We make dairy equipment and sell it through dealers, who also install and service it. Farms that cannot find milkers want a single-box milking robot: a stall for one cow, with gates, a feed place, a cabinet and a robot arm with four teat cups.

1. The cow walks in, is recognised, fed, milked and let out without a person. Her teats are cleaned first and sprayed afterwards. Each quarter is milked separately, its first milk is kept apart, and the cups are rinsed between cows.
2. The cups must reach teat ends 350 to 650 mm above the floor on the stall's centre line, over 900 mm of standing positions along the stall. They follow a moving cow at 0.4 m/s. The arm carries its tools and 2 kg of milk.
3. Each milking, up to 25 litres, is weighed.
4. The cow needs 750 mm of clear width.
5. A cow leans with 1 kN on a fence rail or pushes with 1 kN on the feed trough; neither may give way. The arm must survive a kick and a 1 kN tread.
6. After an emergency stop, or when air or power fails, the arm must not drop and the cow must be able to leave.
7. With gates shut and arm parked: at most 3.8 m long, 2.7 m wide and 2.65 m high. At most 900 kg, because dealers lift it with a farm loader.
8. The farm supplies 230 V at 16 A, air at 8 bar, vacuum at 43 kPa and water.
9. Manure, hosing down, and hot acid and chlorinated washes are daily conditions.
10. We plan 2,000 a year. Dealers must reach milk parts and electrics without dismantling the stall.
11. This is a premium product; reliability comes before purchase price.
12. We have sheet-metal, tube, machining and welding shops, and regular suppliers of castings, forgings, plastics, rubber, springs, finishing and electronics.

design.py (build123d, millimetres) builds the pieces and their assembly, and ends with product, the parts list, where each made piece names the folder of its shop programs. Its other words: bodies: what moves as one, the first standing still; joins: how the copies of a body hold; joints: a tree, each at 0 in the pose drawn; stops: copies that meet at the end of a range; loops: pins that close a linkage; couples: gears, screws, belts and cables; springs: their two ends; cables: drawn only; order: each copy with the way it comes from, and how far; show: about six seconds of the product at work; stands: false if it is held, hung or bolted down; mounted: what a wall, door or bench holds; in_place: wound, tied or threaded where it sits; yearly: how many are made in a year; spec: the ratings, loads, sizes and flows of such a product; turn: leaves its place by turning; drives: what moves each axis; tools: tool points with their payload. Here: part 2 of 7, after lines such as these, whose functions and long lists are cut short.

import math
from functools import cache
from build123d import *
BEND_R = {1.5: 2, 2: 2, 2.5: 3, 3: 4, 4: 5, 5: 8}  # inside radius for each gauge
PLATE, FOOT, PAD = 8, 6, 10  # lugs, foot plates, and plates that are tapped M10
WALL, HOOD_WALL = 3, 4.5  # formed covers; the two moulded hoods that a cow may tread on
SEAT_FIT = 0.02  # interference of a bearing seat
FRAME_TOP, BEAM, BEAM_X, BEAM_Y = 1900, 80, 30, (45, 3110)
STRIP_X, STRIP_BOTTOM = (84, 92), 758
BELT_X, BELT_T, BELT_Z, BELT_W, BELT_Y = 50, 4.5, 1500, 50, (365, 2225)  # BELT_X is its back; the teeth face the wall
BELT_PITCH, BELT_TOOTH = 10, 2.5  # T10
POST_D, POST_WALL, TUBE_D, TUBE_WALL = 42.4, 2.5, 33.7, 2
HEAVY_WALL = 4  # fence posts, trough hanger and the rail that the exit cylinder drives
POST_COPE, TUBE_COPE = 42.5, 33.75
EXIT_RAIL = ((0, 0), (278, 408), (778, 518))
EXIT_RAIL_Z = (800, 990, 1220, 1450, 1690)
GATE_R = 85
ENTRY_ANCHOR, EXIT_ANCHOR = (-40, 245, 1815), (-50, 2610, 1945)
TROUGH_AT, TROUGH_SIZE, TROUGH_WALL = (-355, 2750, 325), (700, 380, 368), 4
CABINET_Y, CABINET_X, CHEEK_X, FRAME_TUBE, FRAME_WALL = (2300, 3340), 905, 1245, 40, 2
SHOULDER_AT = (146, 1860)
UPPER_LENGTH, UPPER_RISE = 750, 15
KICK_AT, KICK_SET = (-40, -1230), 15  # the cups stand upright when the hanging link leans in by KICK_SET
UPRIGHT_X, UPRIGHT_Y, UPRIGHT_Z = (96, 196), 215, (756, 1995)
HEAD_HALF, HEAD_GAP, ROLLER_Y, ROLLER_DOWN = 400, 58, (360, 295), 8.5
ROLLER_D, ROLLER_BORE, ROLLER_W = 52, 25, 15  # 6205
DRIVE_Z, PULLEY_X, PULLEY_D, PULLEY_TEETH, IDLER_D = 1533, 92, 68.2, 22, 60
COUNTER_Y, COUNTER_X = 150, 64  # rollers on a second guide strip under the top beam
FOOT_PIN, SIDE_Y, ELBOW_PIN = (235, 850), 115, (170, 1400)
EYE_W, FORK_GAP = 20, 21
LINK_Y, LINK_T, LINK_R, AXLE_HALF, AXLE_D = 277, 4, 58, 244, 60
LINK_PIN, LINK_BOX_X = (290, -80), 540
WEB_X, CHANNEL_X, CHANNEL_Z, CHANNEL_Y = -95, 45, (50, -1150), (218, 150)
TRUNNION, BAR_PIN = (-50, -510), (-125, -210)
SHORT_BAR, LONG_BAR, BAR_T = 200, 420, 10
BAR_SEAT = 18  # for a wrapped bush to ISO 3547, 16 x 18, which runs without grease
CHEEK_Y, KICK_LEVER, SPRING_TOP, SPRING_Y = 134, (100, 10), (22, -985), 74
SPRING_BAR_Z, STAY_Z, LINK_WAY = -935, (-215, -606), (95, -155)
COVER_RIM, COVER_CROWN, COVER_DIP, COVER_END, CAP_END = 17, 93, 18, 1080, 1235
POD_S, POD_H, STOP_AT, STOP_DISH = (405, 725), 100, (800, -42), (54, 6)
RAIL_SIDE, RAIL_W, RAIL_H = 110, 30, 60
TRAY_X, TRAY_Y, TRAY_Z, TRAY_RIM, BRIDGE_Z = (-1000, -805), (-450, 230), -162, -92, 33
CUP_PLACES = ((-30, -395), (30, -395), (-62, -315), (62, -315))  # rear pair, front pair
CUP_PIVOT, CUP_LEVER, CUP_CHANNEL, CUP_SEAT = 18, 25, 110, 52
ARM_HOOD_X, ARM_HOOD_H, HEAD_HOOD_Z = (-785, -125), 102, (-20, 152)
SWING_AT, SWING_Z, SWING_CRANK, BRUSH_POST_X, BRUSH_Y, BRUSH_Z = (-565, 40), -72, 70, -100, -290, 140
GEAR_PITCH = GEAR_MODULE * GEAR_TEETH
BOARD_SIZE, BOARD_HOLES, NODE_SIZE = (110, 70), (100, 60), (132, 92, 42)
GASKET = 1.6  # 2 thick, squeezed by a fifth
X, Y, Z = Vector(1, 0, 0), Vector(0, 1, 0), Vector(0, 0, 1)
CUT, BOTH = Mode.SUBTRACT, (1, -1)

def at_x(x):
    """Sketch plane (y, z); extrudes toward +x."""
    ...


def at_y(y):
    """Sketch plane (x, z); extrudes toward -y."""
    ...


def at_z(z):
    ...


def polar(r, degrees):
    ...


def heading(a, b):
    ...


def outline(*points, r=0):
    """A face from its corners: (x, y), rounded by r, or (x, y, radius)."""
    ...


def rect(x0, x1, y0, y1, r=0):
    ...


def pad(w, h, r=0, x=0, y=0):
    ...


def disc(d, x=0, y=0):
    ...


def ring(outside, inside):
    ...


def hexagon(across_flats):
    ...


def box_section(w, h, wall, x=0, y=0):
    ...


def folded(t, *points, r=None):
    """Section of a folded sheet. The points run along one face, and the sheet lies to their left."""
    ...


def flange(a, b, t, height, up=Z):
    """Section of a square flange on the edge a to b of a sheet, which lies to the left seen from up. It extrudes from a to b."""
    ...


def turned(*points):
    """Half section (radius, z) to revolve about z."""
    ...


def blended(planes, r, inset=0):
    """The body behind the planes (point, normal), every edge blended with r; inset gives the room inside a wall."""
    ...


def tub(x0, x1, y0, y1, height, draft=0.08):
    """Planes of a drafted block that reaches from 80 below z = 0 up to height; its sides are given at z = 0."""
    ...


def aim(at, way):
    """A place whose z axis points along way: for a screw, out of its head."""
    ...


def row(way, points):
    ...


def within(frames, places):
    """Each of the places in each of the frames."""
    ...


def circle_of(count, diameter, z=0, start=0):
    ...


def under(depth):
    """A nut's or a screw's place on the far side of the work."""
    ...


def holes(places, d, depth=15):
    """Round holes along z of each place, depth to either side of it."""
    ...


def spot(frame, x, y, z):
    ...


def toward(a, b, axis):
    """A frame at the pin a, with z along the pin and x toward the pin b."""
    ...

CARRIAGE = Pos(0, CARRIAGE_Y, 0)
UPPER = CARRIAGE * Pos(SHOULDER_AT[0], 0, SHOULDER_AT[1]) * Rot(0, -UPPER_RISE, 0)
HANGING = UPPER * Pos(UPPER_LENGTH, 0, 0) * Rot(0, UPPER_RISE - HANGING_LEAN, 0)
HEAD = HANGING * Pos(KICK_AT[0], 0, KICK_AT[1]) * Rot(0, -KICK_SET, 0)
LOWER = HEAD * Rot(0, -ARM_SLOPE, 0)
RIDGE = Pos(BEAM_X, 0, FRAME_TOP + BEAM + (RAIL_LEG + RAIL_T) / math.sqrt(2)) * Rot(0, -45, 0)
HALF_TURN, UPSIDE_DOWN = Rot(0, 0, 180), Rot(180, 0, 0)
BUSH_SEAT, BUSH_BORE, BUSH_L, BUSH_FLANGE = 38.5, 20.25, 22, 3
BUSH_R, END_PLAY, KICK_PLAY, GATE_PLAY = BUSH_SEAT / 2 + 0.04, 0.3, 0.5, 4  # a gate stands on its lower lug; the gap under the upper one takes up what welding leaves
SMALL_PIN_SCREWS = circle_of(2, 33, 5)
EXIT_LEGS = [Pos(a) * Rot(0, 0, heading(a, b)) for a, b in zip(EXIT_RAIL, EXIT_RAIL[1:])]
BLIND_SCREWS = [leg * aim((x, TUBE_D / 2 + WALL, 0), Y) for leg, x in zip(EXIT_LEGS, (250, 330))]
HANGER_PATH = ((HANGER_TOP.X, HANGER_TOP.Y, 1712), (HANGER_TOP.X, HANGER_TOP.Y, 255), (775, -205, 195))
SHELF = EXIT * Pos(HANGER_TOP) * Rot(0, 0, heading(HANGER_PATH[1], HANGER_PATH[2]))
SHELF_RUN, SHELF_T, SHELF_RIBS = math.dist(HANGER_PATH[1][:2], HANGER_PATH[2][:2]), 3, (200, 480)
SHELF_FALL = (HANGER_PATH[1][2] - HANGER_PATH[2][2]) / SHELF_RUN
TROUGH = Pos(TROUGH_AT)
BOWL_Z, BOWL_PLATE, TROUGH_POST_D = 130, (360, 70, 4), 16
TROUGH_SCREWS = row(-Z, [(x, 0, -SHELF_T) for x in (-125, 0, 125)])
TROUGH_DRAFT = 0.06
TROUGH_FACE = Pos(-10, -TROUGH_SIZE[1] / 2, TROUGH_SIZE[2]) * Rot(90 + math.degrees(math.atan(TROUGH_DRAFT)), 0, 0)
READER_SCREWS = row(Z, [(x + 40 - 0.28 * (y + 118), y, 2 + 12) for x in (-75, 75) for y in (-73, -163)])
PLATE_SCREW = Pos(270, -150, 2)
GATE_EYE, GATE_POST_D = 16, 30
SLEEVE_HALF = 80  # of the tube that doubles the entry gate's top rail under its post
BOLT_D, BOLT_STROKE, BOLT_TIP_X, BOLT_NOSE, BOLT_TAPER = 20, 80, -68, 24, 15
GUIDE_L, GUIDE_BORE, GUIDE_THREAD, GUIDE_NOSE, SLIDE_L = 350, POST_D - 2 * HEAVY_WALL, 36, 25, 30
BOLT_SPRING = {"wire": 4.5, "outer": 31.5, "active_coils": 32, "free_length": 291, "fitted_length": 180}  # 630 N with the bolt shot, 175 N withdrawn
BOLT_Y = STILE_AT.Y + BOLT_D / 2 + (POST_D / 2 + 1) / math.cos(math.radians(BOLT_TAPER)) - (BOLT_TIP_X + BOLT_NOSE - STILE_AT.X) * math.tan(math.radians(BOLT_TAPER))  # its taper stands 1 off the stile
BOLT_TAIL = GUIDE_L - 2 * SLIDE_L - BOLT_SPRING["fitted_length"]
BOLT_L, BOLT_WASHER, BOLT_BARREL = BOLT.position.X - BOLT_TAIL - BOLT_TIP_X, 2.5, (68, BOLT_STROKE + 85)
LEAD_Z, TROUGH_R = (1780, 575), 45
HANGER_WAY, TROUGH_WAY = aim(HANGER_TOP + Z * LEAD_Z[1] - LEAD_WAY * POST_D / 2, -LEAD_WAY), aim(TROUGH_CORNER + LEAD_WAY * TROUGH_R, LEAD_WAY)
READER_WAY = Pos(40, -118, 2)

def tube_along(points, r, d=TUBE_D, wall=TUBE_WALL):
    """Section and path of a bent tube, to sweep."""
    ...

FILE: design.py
@cache
def make_trough_shelf():
    """Its web stands on the hanger's lower leg."""
    run, crest = SHELF_RUN, HANGER_PATH[1][2] + POST_D / 2 * math.hypot(1, SHELF_FALL)
    with BuildPart() as shelf:
        extrude(at_x(90) * folded(SHELF_T, (430, TROUGH_AT[2]), (-SHELF_T / 2, TROUGH_AT[2]), (-SHELF_T / 2, 150)), run - 110)
        extrude(at_y(5) * outline((0, crest), (run, crest - SHELF_FALL * run), (run, 100), (0, 100)), 10, mode=CUT)
        extrude(at_z(300) * outline((run, 30), (run - 190, 440), (run, 440)), 50, mode=CUT)
        holes(within(SHELF.inverse() * TROUGH, TROUGH_SCREWS), 9)
    return shelf.part


@cache
def make_shelf_rib(x):
    """Saddled on the hanger, it props the shelf under the trough"""
    tube, top, web = HANGER_PATH[1][2] - SHELF_FALL * x, TROUGH_AT[2] - SHELF_T, SHELF_T / 2
    with BuildPart() as rib:
        extrude(at_x(x - 2) * outline((web, tube - 18), (30, tube - 18, 10), (420, top - 14, 6), (420, top), (web + 6, top), (web, top - 6)), 4)
        holes([aim((x, 0, tube), X)], POST_D + 0.5)
    return rib.part


def trough_body(inset=0):
    """The trough as if solid, or the hollow between its two skins."""
    (length, width, height), d = TROUGH_SIZE, TROUGH_DRAFT
    sides = lambda shrink, draft: [((s * (length / 2 - shrink), 0, height), (s, 0, -draft)) for s in BOTH] + [((0, s * (width / 2 - shrink), height), (0, s, -draft)) for s in BOTH]
    outside = blended([((0, 0, 0), -Z), ((0, 0, height + 100), Z), *sides(0, d)], TROUGH_R, inset)
    bowl = blended([((0, 0, BOWL_Z), -Z), ((0, 0, height + 200), Z), *sides(45, 0.25)], 60, -inset)
    body = (outside - bowl).split(at_z(height - inset), Keep.BOTTOM)
    return body.fillet(12 - inset, body.edges().group_by(Axis.Z)[-1])


@cache
def make_trough():
    with BuildPart() as trough:
        add(trough_body())
        add(trough_body(TROUGH_WALL), mode=CUT)
        holes(TROUGH_SCREWS, TROUGH_POST_D + 1, BOWL_Z + 10)
        holes(within(TROUGH_FACE, READER_SCREWS + [PLATE_SCREW * Pos(0, 0, 12)]), 7, 22)
        holes([TROUGH_WAY, TROUGH_FACE * READER_WAY], 12, 10)
    return trough.part


@cache
def make_bowl_plate():
    """Lies on the bowl's floor and holds the trough down; three posts, welded into it, reach through both skins to the shelf"""
    with BuildPart() as plate:
        extrude(at_z(BOWL_Z) * pad(*BOWL_PLATE[:2], 25), BOWL_PLATE[2])
        holes(TROUGH_SCREWS, TROUGH_POST_D + 0.2, 2 * BOWL_Z)
    return plate.part


@cache
def make_trough_plate():
    with BuildPart() as plate:
        extrude(outline((-250, -14), (290, -14), (290, -185), (-40, -185, 200), (-180, -105, 300), r=4), 2)
        holes(READER_SCREWS + [PLATE_SCREW], 5.5)
        holes([READER_WAY], 13)
    return plate.part


@cache
def make_tag_reader():
    with BuildPart() as reader:
        extrude(at_z(2) * outline((-70, -56), (120, -56), (152, -180), (-38, -180), r=10), 12)
        holes(READER_SCREWS, 5.5)
    return reader.part


@cache
def make_blind():
    """Keeps the cow from seeing out through the exit gate."""
    gap, turn = TUBE_D / 2, heading(*EXIT_RAIL[:2]) - heading(*EXIT_RAIL[1:])
    points = [spot(EXIT_LEGS[0], 60, gap, 0), spot(EXIT_LEGS[1], -gap * math.tan(math.radians(turn / 2)), gap, 0), spot(EXIT_LEGS[1], 400, gap, 0)]
    with BuildPart() as blind:
        extrude(at_z(EXIT_RAIL_Z[0] - 25) * folded(WALL, *[(p.X, p.Y) for p in points], r=GATE_R + gap), 830)
        holes(within([Pos(0, 0, z) for z in EXIT_RAIL_Z[:4]], BLIND_SCREWS), 6, 6)
    return blind.part


@cache
def make_tapped_post(d, length, thread):
    """Round bar with a tapped hole in its top."""
    with BuildPart() as post:
        extrude(disc(d), length)
        holes([Pos(0, 0, length)], thread, 2.5 * thread)
    return post.part


@cache
def make_gate_post(height, cope):
    """Saddled on a gate's top rail or its sleeve, which runs along x; the cylinder's eye turns on its top."""
    with BuildPart() as post:
        extrude(at_z(height) * disc(GATE_POST_D), 0.37 * cope - height)
        holes([aim((0, 0, 0), X)], cope, 30)
        holes([Pos(0, 0, height)], 10, 25)
    return post.part


@cache
def make_entry_sleeve():
    """Welded round the top rail at both ends; its thick wall takes the moment of the cylinder's post"""
    with BuildPart() as sleeve:
        extrude(at_x(-SLEEVE_HALF) * ring(POST_D, POST_D - 2 * HEAVY_WALL), 2 * SLEEVE_HALF)
    return sleeve.part


@cache
def make_cylinder_lug():
    reach = -ENTRY_ANCHOR[0]
    with BuildPart() as lug:
        extrude(outline((reach, -32), (reach, 32), (-18, 16, 14), (-18, -16, 14)), -PAD)
        Hole(5)
    return lug.part


@cache
def make_cylinder(side, length, eye, pin, rod, neck=30, square=True, switches=False):
    """Barrel of an air cylinder or gas spring: its eye is at the origin, and it runs along x."""
    with BuildPart() as barrel:
        extrude(at_z(-eye / 2) * rect(-0.95 * pin - 2, neck + 1, -0.95 * pin - 2, 0.95 * pin + 2, 0.9 * pin), eye)
        if square:  # ISO 15552 profile between its end caps
            extrude(at_x(neck) * pad(side - 6, side - 6, side / 4), length - neck - 20)
            for x in (neck, length - 55):
                extrude(at_x(x) * pad(side, side, 6), 35)
            extrude(at_x(length - 20) * disc(2 * rod), 20)
        else:
            extrude(at_x(neck) * disc(side), length - neck)
        for x in ((neck + 55, length - 75) if square else (neck + 25, length - 30)) if switches else ():
            extrude(at_z(side / 2 - 5) * pad(24, 8, 1, x, 0), 10)
        Hole(pin / 2 + 0.05)
        extrude(at_x(neck + 4) * disc(rod + 0.1), length, mode=CUT)
    return barrel.part


@cache
def make_rod(d, length, eye, pin):
    """Piston rod with its eye at the origin."""
    with BuildPart() as rod:
        extrude(at_z(-eye / 2) * rect(-0.95 * pin - 2, 2.4 * pin, -0.95 * pin - 2, 0.95 * pin + 2, 0.9 * pin), eye)
        extrude(at_x(2 * pin) * disc(d), length - 2 * pin)
        Hole(pin / 2 + 0.05)
    return rod.part


@cache
def make_gate_bolt(tapped_hole=True):
    """Stands before the stile of the shut exit gate, and takes the push of a feeding cow on its taper, which cancels the friction there.
    Air holds it shot. Vented, its spring draws it back flush with the wall"""
    r = BOLT_D / 2
    with BuildPart() as bolt:
        revolve(turned((0, 0), (r - 0.5, 0), (r, 0.5), (r, BOLT_L - BOLT_NOSE), (r - BOLT_NOSE * math.tan(math.radians(BOLT_TAPER)), BOLT_L), (0, BOLT_L)))
        if tapped_hole:
            holes([Pos()], 12, 27)
    return bolt.part


@cache
def make_bolt_guide():
    """It ends behind the cow sheet, and holds the bolt's two bushes and its spring; the cylinder's nose screws into its tail"""
    with BuildPart() as guide:
        extrude(ring(POST_D, GUIDE_BORE), GUIDE_L)
        holes([Pos()], GUIDE_THREAD, GUIDE_NOSE + 3)
    return guide.part


@cache
def make_bolt_bush():
    """The spring holds one against the cow sheet, and one against the washer on the bolt's tail, with which it slides"""
    bore, r = BUSH_BORE / 2, GUIDE_BORE / 2 - 0.15
    with BuildPart() as bush:
        revolve(turned((bore + 0.3, 0), (r - 1, 0), (r, 1), (r, SLIDE_L - 1), (r - 1, SLIDE_L), (bore + 0.3, SLIDE_L), (bore, SLIDE_L - 0.3), (bore, 0.3)))
    return bush.part


@cache
def make_bolt_spring():
    with BuildPart() as spring:
        extrude(ring(BOLT_SPRING["outer"], BOLT_SPRING["outer"] - 2 * BOLT_SPRING["wire"]), BOLT_SPRING["fitted_length"])
    return spring.part


@cache
def make_bolt_cylinder():
    """Round, 63 bore; its threaded nose points along z."""
    d, length = BOLT_BARREL
    with BuildPart() as barrel:
        extrude(disc(GUIDE_THREAD), GUIDE_NOSE)
        extrude(disc(d), -length)
        extrude(at_z(GUIDE_NOSE) * disc(16.1), 20 - length - GUIDE_NOSE, mode=CUT)
        for z in (-45, 40 - length):  # end switches
            extrude(at_z(z - 12) * rect(-4, 4, -d / 2 - 6, 1 - d / 2, 1), 24)
    return barrel.part


@cache
def make_bolt_rail():
    """Leads the bolt's load into the cabinet's front post"""
    length = POST_YS[1] - FRAME_TUBE / 2 - BOLT_Y
    with BuildPart() as rail:
        extrude(at_y(length) * box_section(FRAME_TUBE, FRAME_TUBE, FRAME_WALL), length - 10)
        holes([aim((0, 0, 0), X)], POST_COPE, 30)
    return rail.part


@cache
def make_bolt_rod():
    with BuildPart() as rod:
        extrude(at_z(BOLT_TAIL - BOLT_WASHER) * disc(16), BOLT_WASHER - BOLT_TAIL - 45)
        extrude(at_z(BOLT_TAIL - BOLT_WASHER) * disc(12), 24)
    return rod.part


# ------------------------------------------------------------------ node board

NODE_BOSS_Z, HEADER_TOP, PLUG_TOP = 14, 20.5, NODE_SIZE[2] + 35
NODE_BOSSES = [Pos(x * BOARD_HOLES[0] / 2, y * BOARD_HOLES[1] / 2, NODE_BOSS_Z) for x in BOTH for y in BOTH]
NODE_BOARD = Pos(0, 0, NODE_BOSS_Z - 1.6)
NODE_BOARD_SCREWS = within(NODE_BOSSES, Pos(0, 0, -1.6) * UPSIDE_DOWN)
NODE_SCREWS = [Pos(s * (NODE_SIZE[0] / 2 + 7), 0, WALL) for s in BOTH]
NODE_PLUGS = {"in": (-36, -28), "out": (-13, -28), "valves": (29, 28), "sensors": (32, -28)}
NODE_SOCKETS = [Pos(*plug, NODE_SIZE[2]) for plug in NODE_PLUGS.values()]
SPARE_SOCKETS = (2, 11)  # counted through the four nodes


@cache
def make_node_cover():
    """Sealed hood of a CAN node; the board hangs on four bosses, and a sealed socket, wired on the bench, stands over each of its headers."""
    (length, width, height), skin = NODE_SIZE, 2.5
    with BuildPart() as cover:
        extrude(pad(length, width, 8), height, taper=1.5)
        fillet(cover.edges().group_by(Axis.Z)[-1], 3)
        extrude(pad(length + 28, 26, 8), WALL, taper=1.5)
        extrude(pad(length - 2 * skin, width - 2 * skin, 8 - skin), height - skin, taper=1.5, mode=CUT)
        for boss in NODE_BOSSES:
            extrude(Plane(boss) * disc(5.6), height - NODE_BOSS_Z - 1, taper=-0.5)
            extrude(Plane(boss) * disc(2.3), 6.5, taper=0.5, mode=CUT)
        fillet(cover.edges().filter_by_position(Axis.Z, height - skin - 0.1, height - skin + 0.1), 0.8)
        holes(NODE_SCREWS, 5.5)
        holes(NODE_SOCKETS, 12.3, 5)
    return cover.part


@cache
def make_node_gasket():
    length, width, _ = NODE_SIZE
    with BuildPart() as gasket:
        extrude(pad(length + 2, width + 2, 9), 2)
        extrude(pad(length + 28, 26, 8), 2)
        extrude(pad(length - 14, width - 14, 4), 2, mode=CUT)
        holes(NODE_SCREWS, 5.5)
    return gasket.part


@cache
def make_node_board():
    with BuildPart() as board:
        extrude(pad(*BOARD_SIZE), 1.6)
        holes(NODE_BOSSES, 3.2, 40)
    return board.part


@cache
def make_node_socket():
    """M12 x 1, A-coded, to IEC 61076-2-101."""
    with BuildPart() as socket:
        extrude(at_z(-8) * disc(12), 21)
        extrude(hexagon(15), 3.5)
        extrude(at_z(13) * disc(8.3), -8, mode=CUT)
        extrude(at_z(5) * rect(-0.8, 0.8, 3, 5), 8)  # key
    return socket.part


@cache
def make_node_plug(length):
    """A lead's moulded plug, or a cap; it is screwed onto a socket."""
    with BuildPart() as plug:
        revolve(turned((6, 5), (7.5, 5), (7.5, 16), (5.5, length), (0, length), (0, 13), (6, 13)))
    return plug.part


# ------------------------------------------------------------------ carriage

HEAD_T = 5
ROLLER_STUDS = within(RIDGE, [aim((HEAD_GAP, s * ROLLER_Y[1], ROLLER_D / 2), X) for s in BOTH] + [aim((ROLLER_D / 2, s * ROLLER_Y[0], HEAD_GAP), Z) for s in BOTH])
STUD_L = HEAD_GAP + ROLLER_DOWN
FOOT_X, FOOT_H, FOOT_T = (104, 179), 90, 4
FOOT_STUDS = [Pos(STRIP_X[1] + ROLLER_D / 2, 0, UPRIGHT_Z[0] + FOOT_T), Pos(STRIP_X[0] - ROLLER_D / 2, 0, UPRIGHT_Z[0])]
HEAD_STUDS = within(CARRIAGE, ROLLER_STUDS)
EAR_X, EAR_Z = UPRIGHT_X[0] - HEAD_T, FRAME_TOP - STRIP_X[1] + STRIP_X[0] - ROLLER_D / 2
COUNTER_STUDS = within(CARRIAGE, row(X, [(EAR_X, s * COUNTER_Y, EAR_Z) for s in BOTH]))
COUNTER_L = EAR_X - COUNTER_X
ROLLERS = within(CARRIAGE, within(ROLLER_STUDS, Pos(0, 0, -STUD_L - ROLLER_W)) + within(FOOT_STUDS, Pos(0, 0, 4))) + within(COUNTER_STUDS, Pos(0, 0, -COUNTER_L - ROLLER_W))
FOOT_STUD_BOLTS = [stud * Pos(0, 0, -t) * UPSIDE_DOWN for stud, t in zip(FOOT_STUDS, (FOOT_T, FOOT))]
KEEPER_BOLTS = row(-Z, [(138, s * 165, UPRIGHT_Z[0] - FOOT) for s in BOTH])
UPRIGHTS = [Pos(SHOULDER_AT[0], 0, 0) * turn for turn in (Pos(), HALF_TURN)]
CHAIN_Z, AIR_Z = 1730, 1675
UPRIGHT_WAYS = row(Y, [(SHOULDER_AT[0], UPRIGHT_Y, z) for z in (CHAIN_Z, AIR_Z)])
DRIVE = Pos(PULLEY_X, 0, DRIVE_Z)
MOTOR_HOLES = circle_of(4, 105, PLATE, 45)
DRIVE_SCREWS = within(DRIVE * Pos(0, 0, PLATE), MOTOR_HOLES)
IDLER_H, IDLER_GAP, BELT_BACK = 54, 6, BELT_T - BELT_TOOTH
IDLER_AT = (BELT_X + IDLER_D / 2 - 0.3, PULLEY_D / 2 + BELT_BACK + IDLER_D / 2)  # its tension presses the belt's back on the idlers
IDLERS = [Pos(IDLER_AT[0], s * IDLER_AT[1], DRIVE_Z - IDLER_GAP - IDLER_H) for s in BOTH]
IDLER_BEARINGS = within(within(CARRIAGE, IDLERS), [Pos(), Pos(0, 0, IDLER_H - 10)])
PULLEY_SCREW = aim((19, 0, -69), X)
KEY_W, KEY_L, KEY_Z, KEY_TOP, KEYWAY_TOP = 5, 40, -45, 10, 10.3  # DIN 6885 A on a 16 shaft, opposite the set screw; both tops from the axis
CARRIAGE_NODE = Location(Plane((FOOT_X[0] + 5 + GASKET, 125, DRIVE_Z + 100), x_dir=Z, z_dir=X))


def fork(y, gap=FORK_GAP, t=PLATE):
    """The places of two lugs, drawn on y = 0 toward -y, that leave the gap between them."""
    return [Pos(0, y + gap / 2 + t, 0), Pos(0, y - gap / 2, 0)]


def bolted(frame, pin, y, width, way):
    """Both outer faces of a fork of that width, on the line of its pin; the first is on the side of way."""
    return [frame * aim((pin[0], y + s * way * width / 2, pin[1]), Y * s * way) for s in BOTH]


@cache
def make_upright():
    half = (UPRIGHT_X[1] - UPRIGHT_X[0]) / 2
    with BuildPart() as upright:
        extrude(at_z(UPRIGHT_Z[0]) * folded(3, (half, UPRIGHT_Y - 40), (half, UPRIGHT_Y), (-half, UPRIGHT_Y), (-half, UPRIGHT_Y - 40)), UPRIGHT_Z[1] - UPRIGHT_Z[0])
        holes([aim((0, UPRIGHT_Y, SHOULDER_AT[1]), Y)], AXLE_D + 0.3)
        holes([aim((0, UPRIGHT_Y, CHAIN_Z), Y)], 52)
        holes([aim((0, UPRIGHT_Y, AIR_Z), Y)], 24)
    return upright.part


@cache
def make_axle_tube():
    """Shoulder and elbow: a 6205 sits in each end."""
    r, seat, end = AXLE_D / 2, (ROLLER_D - SEAT_FIT) / 2, AXLE_HALF
    half = [(24, end - ROLLER_W), (seat, end - ROLLER_W), (seat, end - 0.6), (seat + 0.6, end), (r - 0.5, end), (r, end - 0.5)]
    with BuildPart() as tube:
        revolve(turned(*half, *[(x, -z) for x, z in half[::-1]]))
    return tube.part


@cache
def make_carriage_head():
    """Four rollers ride on the ridge, and two on its ears are set up against the strip under the top beam, so that none can lift."""
    tip, apex, hem = spot(RIDGE, -50, 0, HEAD_GAP), spot(RIDGE, HEAD_GAP, 0, HEAD_GAP), 1940
    with BuildPart() as head:
        extrude(at_y(HEAD_HALF) * folded(HEAD_T, (tip.X, tip.Z), (apex.X, apex.Z), (EAR_X, apex.Z - EAR_X + apex.X), (EAR_X, hem)), 2 * HEAD_HALF)
        for y in (COUNTER_Y, -COUNTER_Y):
            extrude(at_x(EAR_X) * outline((y - 45, hem), (y - 24, EAR_Z - 24, 16), (y + 24, EAR_Z - 24, 16), (y + 45, hem)), HEAD_T)
            extrude(at_x(EAR_X) * pad(11, 15, 5, y, EAR_Z), HEAD_T, mode=CUT)
        holes(ROLLER_STUDS, 11, 10)
    return head.part


@cache
def make_carriage_foot():
    low = UPRIGHT_Z[0]
    with BuildPart() as foot:
        extrude(at_y(UPRIGHT_Y - 3) * folded(FOOT_T, (FOOT_X[0], low), (FOOT_X[1], low), (FOOT_X[1], low + FOOT_H), (FOOT_X[0], low + FOOT_H)), 2 * UPRIGHT_Y - 6)
        extrude(at_x(FOOT_X[1]) * pad(90, 44, 8, 0, low + FOOT_H / 2), -FOOT_T, mode=CUT)  # window on the guide roller
        holes(FOOT_STUDS[:1], 11)
        holes(KEEPER_BOLTS, 11)
    return foot.part


@cache
def make_upright_gusset():
    """Between the foot and an upright's web."""
    with BuildPart() as gusset:
        extrude(at_x(-FOOT_T / 2) * outline((0, 0), (0, 170), (-8, 170), (-60, 10), (-60, 0)), FOOT_T)
    return gusset.part


@cache
def make_keeper_pad():
    with BuildPart() as plate:
        extrude(pad(36, 36, 4), PAD)
        Hole(5)
    return plate.part


@cache
def make_lug(outline_points, pin, d, t=PLATE):
    """A plate lug in the plane y = 0, with the hole for its pin."""
    with BuildPart() as lug:
        extrude(at_y(0) * outline(*outline_points), t)
        holes([aim((pin[0], 0, pin[1]), Y)], d)
    return lug.part


def make_foot_lug():
    x, z = FOOT_PIN
    return make_lug(((FOOT_X[1], 766), (205, 766, 15), (x + 34, z, 22), (x + 4, z + 36, 22), (FOOT_X[1], 836)), FOOT_PIN, 16)


def make_elbow_lug():
    x, z = ELBOW_PIN
    return make_lug(((144, z - 20), (x + 20, z - 20, 19), (x + 20, z + 20, 19), (144, z + 20)), ELBOW_PIN, 16)


@cache
def make_cross_tube(size, wall, length):
    """Square tube along y, about its middle."""
    with BuildPart() as tube:
        extrude(at_y(length / 2) * box_section(size, size, wall), length)
    return tube.part


@cache
def make_drive_plate():
    half = [(145, UPRIGHT_Y - 3), (FOOT_X[0], UPRIGHT_Y - 3), (FOOT_X[0], 130, 15), (44, 85, 15)]
    with BuildPart() as plate:
        extrude(at_z(DRIVE_Z) * outline(*half, *[(p[0], -p[1], *p[2:]) for p in half[::-1]]), PLATE)
        extrude(at_z(DRIVE_Z) * pad(135.4, 35.4, 17.7, PULLEY_X + 50, 0), PLATE, mode=CUT)  # the motor slides in with its pulley
        holes(DRIVE_SCREWS, 6, 20)
        holes(IDLERS, 12.5, 100)
    return plate.part


@cache
def make_node_plate():
    with BuildPart() as plate:
        extrude(at_x(FOOT_X[0]) * rect(76, 174, DRIVE_Z + PLATE, DRIVE_Z + 185, 4), 5)
        holes(within(CARRIAGE_NODE, NODE_SCREWS), 5)
    return plate.part


@cache
def make_roller_stud(length):
    r, end = ROLLER_BORE / 2, -length - ROLLER_W + 0.2
    with BuildPart() as stud:
        revolve(turned((5.25, 0), (14.5, 0), (15, -0.5), (15, -length), (r, -length), (r, end + 0.6), (r - 0.6, end), (5.25, end)))
    return stud.part


@cache
def make_foot_stud():
    r, top = ROLLER_BORE / 2, 4 + ROLLER_W
    with BuildPart() as stud:
        revolve(turned((5, 0.5), (r - 0.6, 0.5), (r, 1.1), (r, top), (15, top), (15, top + 2.5), (14.5, top + 3), (5, top + 3)))
    return stud.part


@cache
def make_keeper():
    """Reaches under the guide strip and carries the sixth roller."""
    with BuildPart() as keeper:
        extrude(at_z(UPRIGHT_Z[0]) * outline((168, -190), (168, 190), (80, 190), (30, 40), (30, -40), (80, -190), r=10), -FOOT)
        holes(KEEPER_BOLTS + FOOT_STUDS[1:], 11)
        holes(FOOT_STUDS[:1], 28)
    return keeper.part


@cache
def make_gearmotor():
    """Planetary gear, servo motor with brake and encoder, and its drive; it stands on z = 0."""
    with BuildPart() as motor:
        extrude(disc(35), -3)
        extrude(disc(64), 70)
        extrude(at_z(70) * pad(62, 62, 8), 135)
        extrude(at_z(205) * pad(62, 80, 6, 0, 9), 40)
        extrude(pad(90, 90, 8), PLATE)
        holes(MOTOR_HOLES, 6.6)
        holes([Pos()], 16.1, 40)
    return motor.part


@cache
def make_gearmotor_shaft():
    """It comes with its key, which drives the pulley; the set screw on the flat holds that along the shaft."""
    with BuildPart() as shaft:
        extrude(at_z(40) * disc(16), -125)
        extrude(at_x(-KEY_TOP) * pad(KEY_W, KEY_L, KEY_W / 2, 0, KEY_Z), KEY_W)
        extrude(at_z(-85) * rect(7, 9, -8, 8), 16, mode=CUT)
    return shaft.part


@cache
def make_pulley():
    """T10, for a 50 belt."""
    r = PULLEY_D / 2
    teeth = [tuple(polar(radius, 360 / PULLEY_TEETH * k + math.degrees(half / radius)))[:2] for k in range(PULLEY_TEETH) for radius, half in ((r, -3), (r - 2.7, -1.9), (r - 2.7, 1.9), (r, 3))]
    with BuildPart() as pulley:
        extrude(at_z(-7) * outline(*teeth), -52)
        for z in (-5.5, -59):
            extrude(at_z(z) * disc(PULLEY_D + 3), -1.5)
        extrude(at_z(-60) * disc(40), -17)
        Hole(8)
        extrude(rect(-KEYWAY_TOP, 0, -KEY_W / 2, KEY_W / 2), -80, mode=CUT)
        holes([PULLEY_SCREW], 6, 13)
    return pulley.part


@cache
def make_idler():
    """A 6201 sits in each end."""
    r, seat = IDLER_D / 2, (32 - SEAT_FIT) / 2
    with BuildPart() as idler:
        revolve(turned((16.5, 0), (r - 1, 0), (r, 1), (r, IDLER_H - 1), (r - 1, IDLER_H), (16.5, IDLER_H), (seat, IDLER_H - 0.5), (seat, IDLER_H - 10), (12.5, IDLER_H - 10), (12.5, 10), (seat, 10), (seat, 0.5)))
    return idler.part


@cache
def make_belt_loop():
    """The belt turns round the back of each idler and wraps half the pulley, with 11 teeth in mesh; they lie in the pulley's grooves and are left off"""
    x, y = IDLER_AT
    with BuildPart() as loop:
        extrude(ring(PULLEY_D + 2 * BELT_BACK, PULLEY_D).moved(Pos(PULLEY_X, 0)) & rect(PULLEY_X, PULLEY_X + PULLEY_D, -y, y), BELT_W)
        for s in BOTH:
            extrude(pad(PULLEY_X - x, BELT_BACK, 0, (PULLEY_X + x) / 2, s * (PULLEY_D + BELT_BACK) / 2), BELT_W)
            extrude(ring(IDLER_D + 2 * BELT_BACK, IDLER_D).moved(Pos(x, s * y)) & rect(BELT_X + 0.1, x, -y, y), BELT_W)
    return loop.part


# ------------------------------------------------------------------ upper link

LINK_SIDES = [Pos(0, s * LINK_Y, 0) * Rot(s * 90, 0, 0) for s in BOTH]
PIVOT_PINS = [Location(Plane((x, s * LINK_Y, 0), x_dir=X, z_dir=Y * s)) for x in (0, UPPER_LENGTH) for s in BOTH]
PIVOT_SCREWS = circle_of(3, 48, 5)
PIVOT_BEARINGS = within(within(UPPER, PIVOT_PINS), Pos(0, 0, AXLE_HALF - LINK_Y - ROLLER_W))
LINK_SPAN = 2 * (LINK_Y - LINK_T)
BAR_GAP = BAR_T + 1
SHORT_BAR_Y, LONG_BAR_Y = (-SIDE_Y - s * (BAR_T / 2 + 0.2) for s in BOTH)


@cache
def make_link_side():
    with BuildPart() as side:
        extrude(rect(-LINK_R, UPPER_LENGTH + LINK_R, -LINK_R, LINK_R, LINK_R), LINK_T)
        for a, b in (((75, -LINK_R, 0), (600, -LINK_R, 0)), ((600, LINK_R, 0), (75, LINK_R, 0))):
            extrude(flange(a, b, LINK_T, 40), 525)
        holes([Pos(), Pos(UPPER_LENGTH, 0, 0)], 30.2)
        holes(within([Pos(), Pos(UPPER_LENGTH, 0, 0)], PIVOT_SCREWS), 6.6)
    return side.part


@cache
def make_link_boss():
    """Doubles the side under a pivot pin, and takes its screws"""
    with BuildPart() as boss:
        extrude(ring(90, 30.2), PLATE)
        holes(PIVOT_SCREWS, 6)
    return boss.part


@cache
def make_link_deck():
    half = [(LINK_BOX_X + 42, 232), (LINK_BOX_X - 45, 232), (410, 75, 30), (130, 75)]
    with BuildPart() as deck:
        extrude(at_z(50) * outline(*half, *[(p[0], -p[1], *p[2:]) for p in half[::-1]], r=6), 2)
    return deck.part


def make_link_lug():
    x, z = LINK_PIN
    return make_lug(((x - 25, -10), (x - 22, z - 22, 21), (x + 22, z - 22, 21), (x + 25, -10)), LINK_PIN, 16)


@cache
def make_pivot_pin():
    """The flange stands on z = 0; the journal takes a 6205."""
    r, shoulder = (ROLLER_BORE + SEAT_FIT / 2) / 2, AXLE_HALF - LINK_Y
    with BuildPart() as pin:
        revolve(turned((0, shoulder - ROLLER_W), (r - 1, shoulder - ROLLER_W), (r, shoulder - ROLLER_W + 1), (r, shoulder), (14.5, shoulder), (15, shoulder + 0.5), (15, 0), (32, 0), (32, 4), (31, 5), (0, 5)))
        holes(PIVOT_SCREWS, 6.6)
    return pin.part


# ------------------------------------------------------------------ hanging link

WEB_IN = WEB_X + 3
KICK = HANGING * Pos(KICK_AT[0], 0, KICK_AT[1])
STOP_X, STOP_BAR, STOP_PLATE, STOP_PAD = -75, (30, 15), (44, 24, 4), (25, 8)  # the bar, the plate on each rail, and the buffer between them
KICK_STOP = LOWER * Pos(STOP_X, 0, RAIL_H / 2 + STOP_PLATE[2] + STOP_PAD[1])  # the bar's underside
KICK_BUFFERS = row(-Z, [(0, s * RAIL_SIDE, 0) for s in BOTH])
SENSOR_X, SENSOR_TAB_Z = -108, 14
KICK_SENSOR = LOWER * Pos(SENSOR_X, RAIL_SIDE, RAIL_H / 2 + 2)  # its face, 2 over the arm's rail
TRUNNION_Y = 38
TRUNNION_PINS = [Location(Plane((TRUNNION[0], s * (TRUNNION_Y + PLATE), TRUNNION[1]), x_dir=Z, z_dir=Y * s)) for s in BOTH]
KICK_PINS = [Location(Plane((KICK_AT[0], s * (CHEEK_Y + PLATE), KICK_AT[1]), x_dir=Z, z_dir=Y * s)) for s in BOTH]
COVER = Location(Plane((COVER_RIM, 0, 0), x_dir=-Z, z_dir=X))  # x runs down the link
COVER_FLOOR = COVER_CROWN - COVER_DIP
LONG_POSTS = row(X, [(WEB_IN, s * 135, -110) for s in BOTH])
SHORT_POSTS = row(X, [(WEB_IN, s * y, z) for y, z in ((35, -900), (105, -1115)) for s in BOTH])
POST_SCREWS = within(LONG_POSTS + SHORT_POSTS, under(3))
POST_L = [COVER_RIM + z - WALL - WEB_IN for z in (COVER_CROWN, COVER_FLOOR)]
STOP = Pos(*STOP_AT, COVER_FLOOR - STOP_DISH[1])
POD_WINDOW = (POD_S[0] + 25, POD_S[1] - 25, -42, 42)
OUTRIGGER_PATH = ((-30, CHEEK_Y + PLATE, -1180), (-30, 225, -1180), (150, 225, -1228))
SHIELD_X, SHIELD_Y, SHIELD_Z = 60, (-365, -215), (215, 330)
SHIELD_SCREWS = row(X, [(SHIELD_X + 4.5, BRUSH_Y + 10 * s, z) for s in BOTH for z in (250, 305)])
SPRING_EYE, SPRING_GAP, SPRING_LUG_T = 11.7, 13, 5
SPRING_FORKS, SPRING_FORK_W = [lug for s in BOTH for lug in fork(s * SPRING_Y, SPRING_GAP, SPRING_LUG_T)], SPRING_GAP + 2 * SPRING_LUG_T

def channel_half_width(z):
    return CHANNEL_Y[0] + (CHANNEL_Y[1] - CHANNEL_Y[0]) * (z - CHANNEL_Z[0]) / (CHANNEL_Z[1] - CHANNEL_Z[0])


CABLE_WAY = aim((WEB_X, *LINK_WAY), -X)
RINSE_WAY, SPARE_WAY = (aim((-20, s * channel_half_width(-860), -860), (0, s * (CHANNEL_Z[0] - CHANNEL_Z[1]), CHANNEL_Y[1] - CHANNEL_Y[0])) for s in (-1, 1))


@cache
def make_hanging_channel():
    (top, bottom), (wide, narrow) = CHANNEL_Z, [y - BEND_R[3] - 3 for y in CHANNEL_Y]
    edges = (((WEB_X, narrow, bottom), (WEB_X, wide, top)), ((WEB_X, -wide, top), (WEB_X, -narrow, bottom)))
    with BuildPart() as channel:
        extrude(at_x(WEB_X) * outline((wide, top), (-wide, top), (-narrow, bottom), (narrow, bottom)), 3)
        for a, b in edges:
            extrude(flange(a, b, 3, CHANNEL_X - WEB_X, X), math.dist(a, b))
        holes([aim((0, s * (channel_half_width(0) - 1.5), 0), (0, s * (top - bottom), narrow - wide)) for s in BOTH], AXLE_D + 0.5, 8)
        extrude(at_x(WEB_X) * rect(-35, 35, TRUNNION[1] - 85, TRUNNION[1] + 215, 10), 3, mode=CUT)  # elbow actuator
        holes([CABLE_WAY], 52, 8)
        holes([RINSE_WAY, SPARE_WAY], 24, 8)
        holes(POST_SCREWS, 6.6)
    return channel.part


@cache
def make_stay(z):
    """Leads the forces of balance bar and elbow actuator from the web into the flanges"""
    half = channel_half_width(z) - 3.1
    side = [(WEB_IN, half - 5), (WEB_IN + 5, half), (WEB_IN + 40, half)]
    with BuildPart() as stay:
        extrude(at_z(z) * outline(*side, *[(x, -y) for x, y in side[::-1]]), FOOT)
    return stay.part


def make_bar_lug():
    x, z = BAR_PIN
    return make_lug(((WEB_X, z + 35), (x - 22, z + 20, 19), (x - 22, z - 20, 19), (WEB_X, z - 35)), BAR_PIN, 16)


@cache
def make_trunnion_lug():
    (x, z), top, bottom, back = TRUNNION, STAY_Z[0], STAY_Z[1] + FOOT, WEB_IN + 30
    with BuildPart() as lug:
        extrude(at_y(0) * outline((WEB_IN, top), (back, top), (back, z + 100, 30), (x + 28, z + 26, 22), (x + 28, z - 26, 22), (back, bottom), (WEB_IN, bottom)), PLATE)
        holes([aim((x, 0, z), Y)], 20)
        holes(within(TRUNNION_PINS[0], SMALL_PIN_SCREWS), 5, 80)
    return lug.part


@cache
def make_kick_cheek():
    """It reaches up to the spring bar, so that the gas springs don't load the channel."""
    (x, z), bar, top = KICK_AT, SPRING_TOP[0], SPRING_BAR_Z + 25
    with BuildPart() as cheek:
        extrude(at_y(0) * outline((WEB_IN, -1050), (WEB_IN, -1160, 10), (-160, -1195, 15), (-145, -1245, 15), (x, z - 46, 30), (10, z - 15, 20), (10, -1120, 40),
                                  (bar + 25, top - 60, 40), (bar + 25, top, 6), (bar - 25, top, 6), (-40, -1030, 30)), PLATE)
        holes([aim((x, 0, z), Y)], 20)
        holes(within(KICK_PINS[0], SMALL_PIN_SCREWS), 5, 180)
    return cheek.part


@cache
def make_round_bar(d, length):
    with BuildPart() as bar:
        extrude(disc(d), length)
    return bar.part


@cache
def make_kick_stop():
    """Between the cheeks; a buffer is screwed into it over each rail"""
    width, height = STOP_BAR
    with BuildPart() as stop:
        extrude(at_y(CHEEK_Y) * rect(-width / 2, width / 2, 0, height), 2 * CHEEK_Y)
        holes(KICK_BUFFERS, 6, height)
    return stop.part


@cache
def make_kick_buffer():
    """Drawn as the gas springs squeeze it. Their damping lets the arm come back at 0.5 rad/s, with 2 J, which the two buffers take in 0.8 mm."""
    d, height = STOP_PAD
    with BuildPart() as buffer:
        revolve(turned((0, -12), (3, -12), (3, 0), (d / 2, 0), (d / 2, height, 1), (0, height)))
    return buffer.part


@cache
def make_stop_plate():
    """Leads a buffer's force into the side walls of the arm's rail"""
    with BuildPart() as plate:
        extrude(pad(*STOP_PLATE[:2], 3), STOP_PLATE[2])
    return plate.part


@cache
def make_sensor_tab():
    """On the kick stop"""
    reach = STOP_X - STOP_BAR[0] / 2 - SENSOR_X
    with BuildPart() as tab:
        extrude(at_z(SENSOR_TAB_Z) * outline((-14, -14, 10), (reach, -14), (reach, 14), (-14, 14, 10)), FOOT)
        Hole(6.25)
    return tab.part


def make_spring_lug():
    (x, z), bar = SPRING_TOP, SPRING_BAR_Z - FRAME_TUBE / 2
    return make_lug(((x - 16, bar), (x - 16, z - 15, 14), (x + 16, z - 15, 14), (x + 16, bar)), SPRING_TOP, 10, SPRING_LUG_T)


@cache
def make_outrigger():
    with BuildPart() as outrigger:
        sweep(*tube_along(OUTRIGGER_PATH, 44, 22, 2))
    return outrigger.part


@cache
def make_tube_plug(d, wall, lead=0):
    r = d / 2 - wall + 0.05
    with BuildPart() as plug:
        revolve(turned((0, -12), (r - 0.6, -12), (r, -10), (r, 0), (d / 2, 0), (d / 2, 5, 2), (0, 5)))
        if lead:  # the upper one grips a lead, and the lower one drains the tube
            Hole(lead / 2)
    return plug.part


@cache
def make_shield_bracket():
    edge = [(-channel_half_width(spot(HANGING.inverse() * HEAD, SHIELD_X + 3, 0, z).Z) - 0.1, z) for z in SHIELD_Z]
    with BuildPart() as bracket:
        extrude(at_x(SHIELD_X) * outline(*edge, (SHIELD_Y[0], SHIELD_Z[1] - 10, 6), (SHIELD_Y[0], SHIELD_Z[0], 6)), 3)
        holes(SHIELD_SCREWS, 5.5)
    return bracket.part


@cache
def make_brush_shield():
    x = SHIELD_X + 3
    with BuildPart() as shield:
        extrude(at_y(SHIELD_Y[1]) * folded(1.5, (x, 320), (x, 232), (x + 45, 215), (x + 45, 10)), SHIELD_Y[1] - SHIELD_Y[0])
        holes(SHIELD_SCREWS, 5.5)
    return shield.part


@cache
def make_brush_rinser():
    with BuildPart() as rinser:
        extrude(at_x(SHIELD_X) * pad(96, 80, 8, BRUSH_Y, 277), -45)
        for s in BOTH:
            extrude(at_z(237) * disc(16, SHIELD_X - 28, BRUSH_Y + s * GEAR_PITCH / 2), -32, taper=4)
        holes(SHIELD_SCREWS, 5, 18)
    return rinser.part


def cover_body(inset=0):
    """The red cover as if solid, or the room inside it: two side facets, a rounded top, and a sunk field for pod and stop button."""
    top = [((0, 0, COVER_CROWN), Z), ((0, 0, -80), -Z), ((COVER_END + 60, 0, 0), X), ((-74, 0, 0), (-1, 0, 0.08)), ((-28, 0, COVER_CROWN), (-1, 0, 1))]
    sides = [plane for s in BOTH for plane in (
        ((0, 254 * s, 0), (0.037, s, 0.07)), ((COVER_END, 180 * s, 0), (0.116, s, 0.07)),
        ((0, 196 * s, COVER_CROWN), (0.026, 0.75 * s, 1)), ((COVER_END, 142 * s, COVER_CROWN), (0.056, 0.75 * s, 1)))]
    field = [((0, 0, COVER_FLOOR), -Z), ((0, 0, 200), Z), ((COVER_END + 200, 0, 0), X), ((385, 0, COVER_FLOOR), (-0.6, 0, -1)), *[((400, 128 * s, COVER_FLOOR), (0.02, 0.6 * s, -1)) for s in BOTH]]
    crown, hollow = blended(top + sides, 28, inset), blended(field, 20, -inset)
    body = crown - hollow
    body = body.fillet(12 - inset, [e for e in body.edges() if e.bounding_box().min.Z > COVER_FLOOR and all(s.shell().distance_to(e @ 0.5) < 0.01 for s in (crown, hollow))])
    (r, depth), slope = STOP_DISH, inset * math.tan(math.radians(22.5))
    dish = turned((0, -inset), (r + slope, -inset, 5 + inset), (r + depth + slope, depth - inset, 8 - inset), (r + depth + 6, depth - inset), (r + depth + 6, depth + 1), (0, depth + 1))
    return body - STOP * Solid.revolve(dish.face(), 360, Axis.Z)


def pod_body(inset=0):
    start, end = POD_S
    facets = [((start + 60, 0, POD_H), (-0.75, 0, 1)), ((start + 190, 0, POD_H), (0.22, 0, 1)), *[((0, 42 * s, POD_H), (0, s, 0.8)) for s in BOTH]]
    return blended(tub(start, end, -68, 68, POD_H) + facets, 14, inset)


def cap_body(inset=0):
    sides = [((COVER_END, 174 * s, 0), (0.11, s, 0.07)) for s in BOTH]
    return blended([((0, 0, COVER_FLOOR), Z), ((0, 0, -80), -Z), ((COVER_END - 60, 0, 0), -X), ((CAP_END + 20, 0, 0), (1, 0, 0.25)), *sides], 22, inset)


@cache
def make_arm_cover():
    with BuildPart() as cover:
        add(cover_body())
        add(cover_body(WALL), mode=CUT)
        extrude(rect(-100, COVER_END, -300, 300), 200, mode=Mode.INTERSECT)
        extrude(at_z(COVER_FLOOR) * rect(*POD_WINDOW, 10), 6, both=True, mode=CUT)
        holes([STOP], 22.5)
    return cover.part


@cache
def make_pod():
    """Gives the tail of the elbow actuator room."""
    with BuildPart() as pod:
        add(pod_body())
        add(pod_body(WALL), mode=CUT)
        split(bisect_by=Plane.XY)
    return pod.part


@cache
def make_arm_cap():
    with BuildPart() as cap:
        add(cap_body())
        add(cap_body(WALL), mode=CUT)
        extrude(rect(COVER_END + 1, 1400, -300, 300), 200, mode=Mode.INTERSECT)
    return cap.part


@cache
def make_cover_post(length):
    """Cemented into a cover, and screwed from behind"""
    with BuildPart() as post:
        extrude(disc(25), length)
        holes([Pos()], 6, 22)
    return post.part


@cache
def make_stop_button():
    """Mushroom button for a 22.5 hole; the panel's face is at z = 0."""
    with BuildPart() as button:
        revolve(turned((0, -45), (11, -45), (11, 0), (16, 0), (16, 10), (13, 12), (13, 22), (21, 24), (21, 36, 6), (0, 38)))
    return button.part


@cache
def make_stop_label():
    """Two cheeks keep knocks off the button."""
    with BuildPart() as label:
        revolve(turned((11.25, 0), (50, 0), (50, 1), (30, 1), (27, 24), (24.5, 24), (24.5, 1), (11.25, 1)))
        extrude(at_x(-40) * outline((-10, 10, 4), (10, 10, 4), (20, 25), (-20, 25)), 80, mode=CUT)
    return label.part


# ------------------------------------------------------------------ actuators and balance


def floating_pin():
    """Where the two balance bars meet."""
    a, b = spot(UPPER, LINK_PIN[0], -SIDE_Y, LINK_PIN[1]), spot(HANGING, BAR_PIN[0], -SIDE_Y, BAR_PIN[1])
    way, span = (b - a).normalized(), (b - a).length
    along = (SHORT_BAR**2 - LONG_BAR**2 + span**2) / (2 * span)
    return a + way * along + Y.cross(way) * math.sqrt(SHORT_BAR**2 - along**2)


FLOAT = floating_pin()
SHORT_BAR_PIN, LONG_BAR_PIN = spot(UPPER, LINK_PIN[0], SHORT_BAR_Y, LINK_PIN[1]), spot(HANGING, BAR_PIN[0], LONG_BAR_Y, BAR_PIN[1])
BARS = [toward(pin, Vector(FLOAT.X, pin.Y, FLOAT.Z), Y) for pin in (SHORT_BAR_PIN, LONG_BAR_PIN)]
BAR_BUSHES = [bar * Pos(x, 0, -BAR_T / 2) for bar, length in zip(BARS, (SHORT_BAR, LONG_BAR)) for x in (0, length)]
BALANCE_PINS = (FLOAT, spot(CARRIAGE, FOOT_PIN[0], -SIDE_Y, FOOT_PIN[1]))
SHOULDER_PINS = (spot(UPPER, LINK_PIN[0], SIDE_Y, LINK_PIN[1]), spot(CARRIAGE, FOOT_PIN[0], SIDE_Y, FOOT_PIN[1]))
ELBOW_PINS = (spot(HANGING, TRUNNION[0], 0, TRUNNION[1]), spot(CARRIAGE, ELBOW_PIN[0], 0, ELBOW_PIN[1]))
SPRING_PINS = [(spot(HANGING, SPRING_TOP[0], y, SPRING_TOP[1]), spot(KICK, KICK_LEVER[0], y, KICK_LEVER[1])) for y in (SPRING_Y, -SPRING_Y)]
SPRING_BOLTS = [bolted(frame, pin, s * SPRING_Y, SPRING_FORK_W, -s) for frame, pin in ((HANGING, SPRING_TOP), (KICK, KICK_LEVER)) for s in BOTH]
FORK_W, BAR_FORK_W = FORK_GAP + 2 * PLATE, BAR_GAP + 2 * PLATE
ROD_BOLTS = [bolted(CARRIAGE, FOOT_PIN, SIDE_Y, FORK_W, -1), bolted(CARRIAGE, FOOT_PIN, -SIDE_Y, FORK_W, 1), bolted(CARRIAGE, ELBOW_PIN, 0, FORK_W, 1),
             bolted(UPPER, LINK_PIN, SIDE_Y, FORK_W, -1), bolted(Pos(0, FLOAT.Y, 0), (FLOAT.X, FLOAT.Z), 0, FORK_W, 1)]
BAR_BOLTS = [bolted(UPPER, LINK_PIN, SHORT_BAR_Y, BAR_FORK_W, 1), bolted(HANGING, BAR_PIN, LONG_BAR_Y, BAR_FORK_W, 1)]


@cache
def make_bar(length):
    with BuildPart() as bar:
        extrude(at_z(-BAR_T / 2) * rect(-18, length + 18, -18, 18, 18), BAR_T)
        holes([Pos(), Pos(length, 0, 0)], BAR_SEAT)
    return bar.part


@cache
def make_balance_cylinder():
    """ISO 15552, 80 bore, with a rear fork."""
    side, neck, length = 95, 70, 530
    with BuildPart() as barrel:
        extrude(at_z(-FORK_W / 2) * rect(-20, neck + 5, -20, 20, 18), FORK_W)
        extrude(at_z(-FORK_GAP / 2) * rect(-30, neck - 15, -30, 30), FORK_GAP, mode=CUT)
        extrude(at_x(neck) * pad(side - 8, side - 8, 26), length - neck - 30)
        for x in (neck, length - 70):
            extrude(at_x(x) * pad(side, side, 8), 40)
        extrude(at_x(length - 30) * disc(45), 30)
        Hole(8.05)
        extrude(at_x(neck + 10) * disc(25.1), length, mode=CUT)
    return barrel.part


@cache
def make_shoulder_actuator():
    """Ball-screw cylinder; the servo lies beside the barrel, behind a belt housing."""
    with BuildPart() as case:
        extrude(at_z(-EYE_W / 2) * rect(-18, 60, -18, 18, 16), EYE_W)
        extrude(at_x(50) * rect(-34, 34, -34, 100, 8), 45)
        extrude(at_x(95) * pad(60, 60, 10), 505)
        extrude(at_x(95) * pad(60, 60, 8, 0, 66), 175)
        extrude(at_x(600) * disc(42), 25)
        Hole(8.05)
        extrude(at_x(70) * disc(25.1), 600, mode=CUT)
    return case.part


@cache
def make_elbow_actuator():
    """Ball-screw cylinder in trunnions."""
    with BuildPart() as case:
        extrude(at_x(-230) * pad(60, 60, 12), 610)
        extrude(disc(44), TRUNNION_Y - END_PLAY, both=True)
        extrude(at_x(60) * rect(-31, 92, -31, 31, 8), 40)
        extrude(at_x(100) * pad(58, 58, 8, 62, 0), 160)
        extrude(at_x(380) * disc(42), 25)
        holes([Pos(0, 0, s * TRUNNION_Y) for s in BOTH], 20.03, 24.5)
        extrude(at_x(-220) * disc(25.1), 700, mode=CUT)
    return case.part


# ------------------------------------------------------------------ lower arm

KICK_TUBE_L = 2 * (CHEEK_Y - KICK_PLAY - BUSH_FLANGE)
KICK_ENDS = [aim((0, s * KICK_TUBE_L / 2, 0), Y * s) for s in BOTH]
ARM_FLOOR_Z, ARM_FLOOR_X = -RAIL_H / 2, (-790, -110)
DECK = LOWER * Pos(0, 0, ARM_FLOOR_Z + 3)
FLOOR_WAY, FLOOR_WAY_AT = (146, 76, 10), (-197, 48)  # milk hoses and cables leave the arm here
QUARTERS = [-66 + 44 * k for k in range(4)]
SHUT_OFFS, FOREMILK_CUPS = ([Pos(x, y, 0) for y in QUARTERS] for x in (-735, -665))
MILK_SENSOR, VACUUM_BUFFER, SPLITTER, ARM_NODE = Pos(-455, 0, 0), Pos(-325, -50, 0), Pos(-625, -50, 0), Pos(-200, -46, GASKET)
VENT_VALVE, VENT_SIZE, VENT_TAPS = Pos(-612, 55, 0), (44, 70, 50), ((0, 20), (0, -20))
SENSOR_TAPS, BRIDGE_TAPS = ((50, 60), (-50, -60)), ((45, 0), (-45, 0))
DECK_SCREWS = within(SHUT_OFFS + FOREMILK_CUPS + [MILK_SENSOR * Pos(*p) for p in SENSOR_TAPS] + [VACUUM_BUFFER, SPLITTER] + [VENT_VALVE * Pos(*p) for p in VENT_TAPS], under(3))
ARM_POSTS = [Pos(-625, 0, 0), Pos(-300, 5, 0)]
ARM_POST_L = RAIL_H + ARM_HOOD_H - HOOD_WALL - 3
HOOD_CLIPS = [Pos(x, 0, 0) * turn for x in (-700, -580) for turn in (Pos(), HALF_TURN)]
TRAY_MID, TRAY_IN = sum(TRAY_X) / 2, TRAY_Z + 3
CUP_UNITS = [Pos(TRAY_MID + x, y, TRAY_IN) for x, y in CUP_PLACES]
TRAY_WAYS = row(X, [(TRAY_X[1], y, -105) for y in (40, 74, 108)])  # cable, air, vacuum and spray lines
PULSATOR_PORTS = ((48, 30), (-22, 35), (-44, 35), (22, 35), (0, 35))  # bus, brush swing in and out, air, vacuum
CUP_UNIT_SCREWS = row(-Z, [(0, y, -3) for y in (35, 75)])
LEVER_AT = Vector(0, 3, CUP_LEVER)
TILT_PINS = (Vector(0, CUP_CHANNEL, CUP_PIVOT + 2), LEVER_AT + Z * CUP_PIVOT)
CHANNEL_W, CHANNEL_END, CLEVIS_GAP, CLEVIS_W = 25, CUP_CHANNEL + 24, 20.4, 28
SHEAVE_D, SHEAVE_W, CORD_R, SHEAVE_SLOT = 22, 6, 9, 6.4  # CORD_R reaches the middle of the cord
HOLDER_FOOT, HOLDER_SLOT_TOP, CORD_STROKE = -9, 13, (-5, 120)
BASE_H, SHELL_H, SHELL_IN, LINER_HEAD, CONE_R = 60, 135, 16, 28, (19.5, 13)
MOUTH_Z = TRAY_IN + CUP_PIVOT + CUP_SEAT + BASE_H + SHELL_H - SHELL_IN + LINER_HEAD
BASE_FLOOR, MILK_Z, PULSE_Z, SPIGOT_Y, BAYONET_Z, BAYONET_TURN = 42, 38, 108, 41, 8, 25
BASE_ROOM = ((0, 0), (20.95, 0), (20.7, SHELL_IN), (20.2, SHELL_IN), (19.9, BASE_FLOOR, 1.5), (0, BASE_FLOOR))
CUP_FRAMES = within(HEAD, CUP_UNITS)
LEVER_PIN, CHANNEL_HOLES = aim(TILT_PINS[1] - X * CLEVIS_W / 2, X), row(X, [(0, 0, CUP_PIVOT), TILT_PINS[0]])
CHANNEL_PINS = [frame * aim(hole.position - way * CHANNEL_W / 2, way) for frame, way in zip(CUP_FRAMES, (-X, X, X, -X)) for hole in CHANNEL_HOLES]
CORD_ANCHOR = aim((0, CHANNEL_END - 6, 22), X)
CUP_BASES = within(CUP_FRAMES, Pos(0, 0, CUP_PIVOT + CUP_SEAT + BASE_H) * Rot(0, 180, 0))
CUP_SHELLS = within(CUP_BASES, Pos(0, 0, SHELL_IN - SHELL_H))
CORD_HOLE, CORD_EYE = Pos(0, 0, CUP_SEAT - 6) * Rot(-11, 0, 0), aim((0, 0, BASE_H + 5), X)
MILK_PORT_Z, PULSE_PORT_Z = TRAY_IN + CUP_PIVOT + CUP_SEAT + BASE_H - MILK_Z, MOUTH_Z - LINER_HEAD - PULSE_Z  # in the head
MILK_PORT, PULSE_PORT = aim((0, SPIGOT_Y, MILK_Z), Y), aim((0, SPIGOT_Y, PULSE_Z), Y)
BULKHEAD_Y, CORD_Z = 2, -136
NOSE_THREAD, ROD_SHEAVE = 22, 54
CUP_LANES = (1, 2, 0, 3)  # which quarter's lane serves each cup, counted from the stall's side
CORD_CYLINDERS = row(-Y, [(TRAY_MID + QUARTERS[lane], BULKHEAD_Y + FOOT, CORD_Z) for lane in CUP_LANES])
RISER_H, LASER_WINDOW = 25, (64, 80)  # the window lies just above the mouths of the cups
RISER, PULSATOR = Pos(TRAY_MID, -75, BRIDGE_Z), Pos(TRAY_MID, 60, BRIDGE_Z)
LASER = RISER * Pos(0, 0, RISER_H)
BRIDGE_SCREWS = within([RISER, PULSATOR], [Pos(*p) * under(3) for p in BRIDGE_TAPS])
PULSE_OUTLETS = [PULSATOR * Pos(x, -15, 0) for x in (-9, 9, -27, 27)]
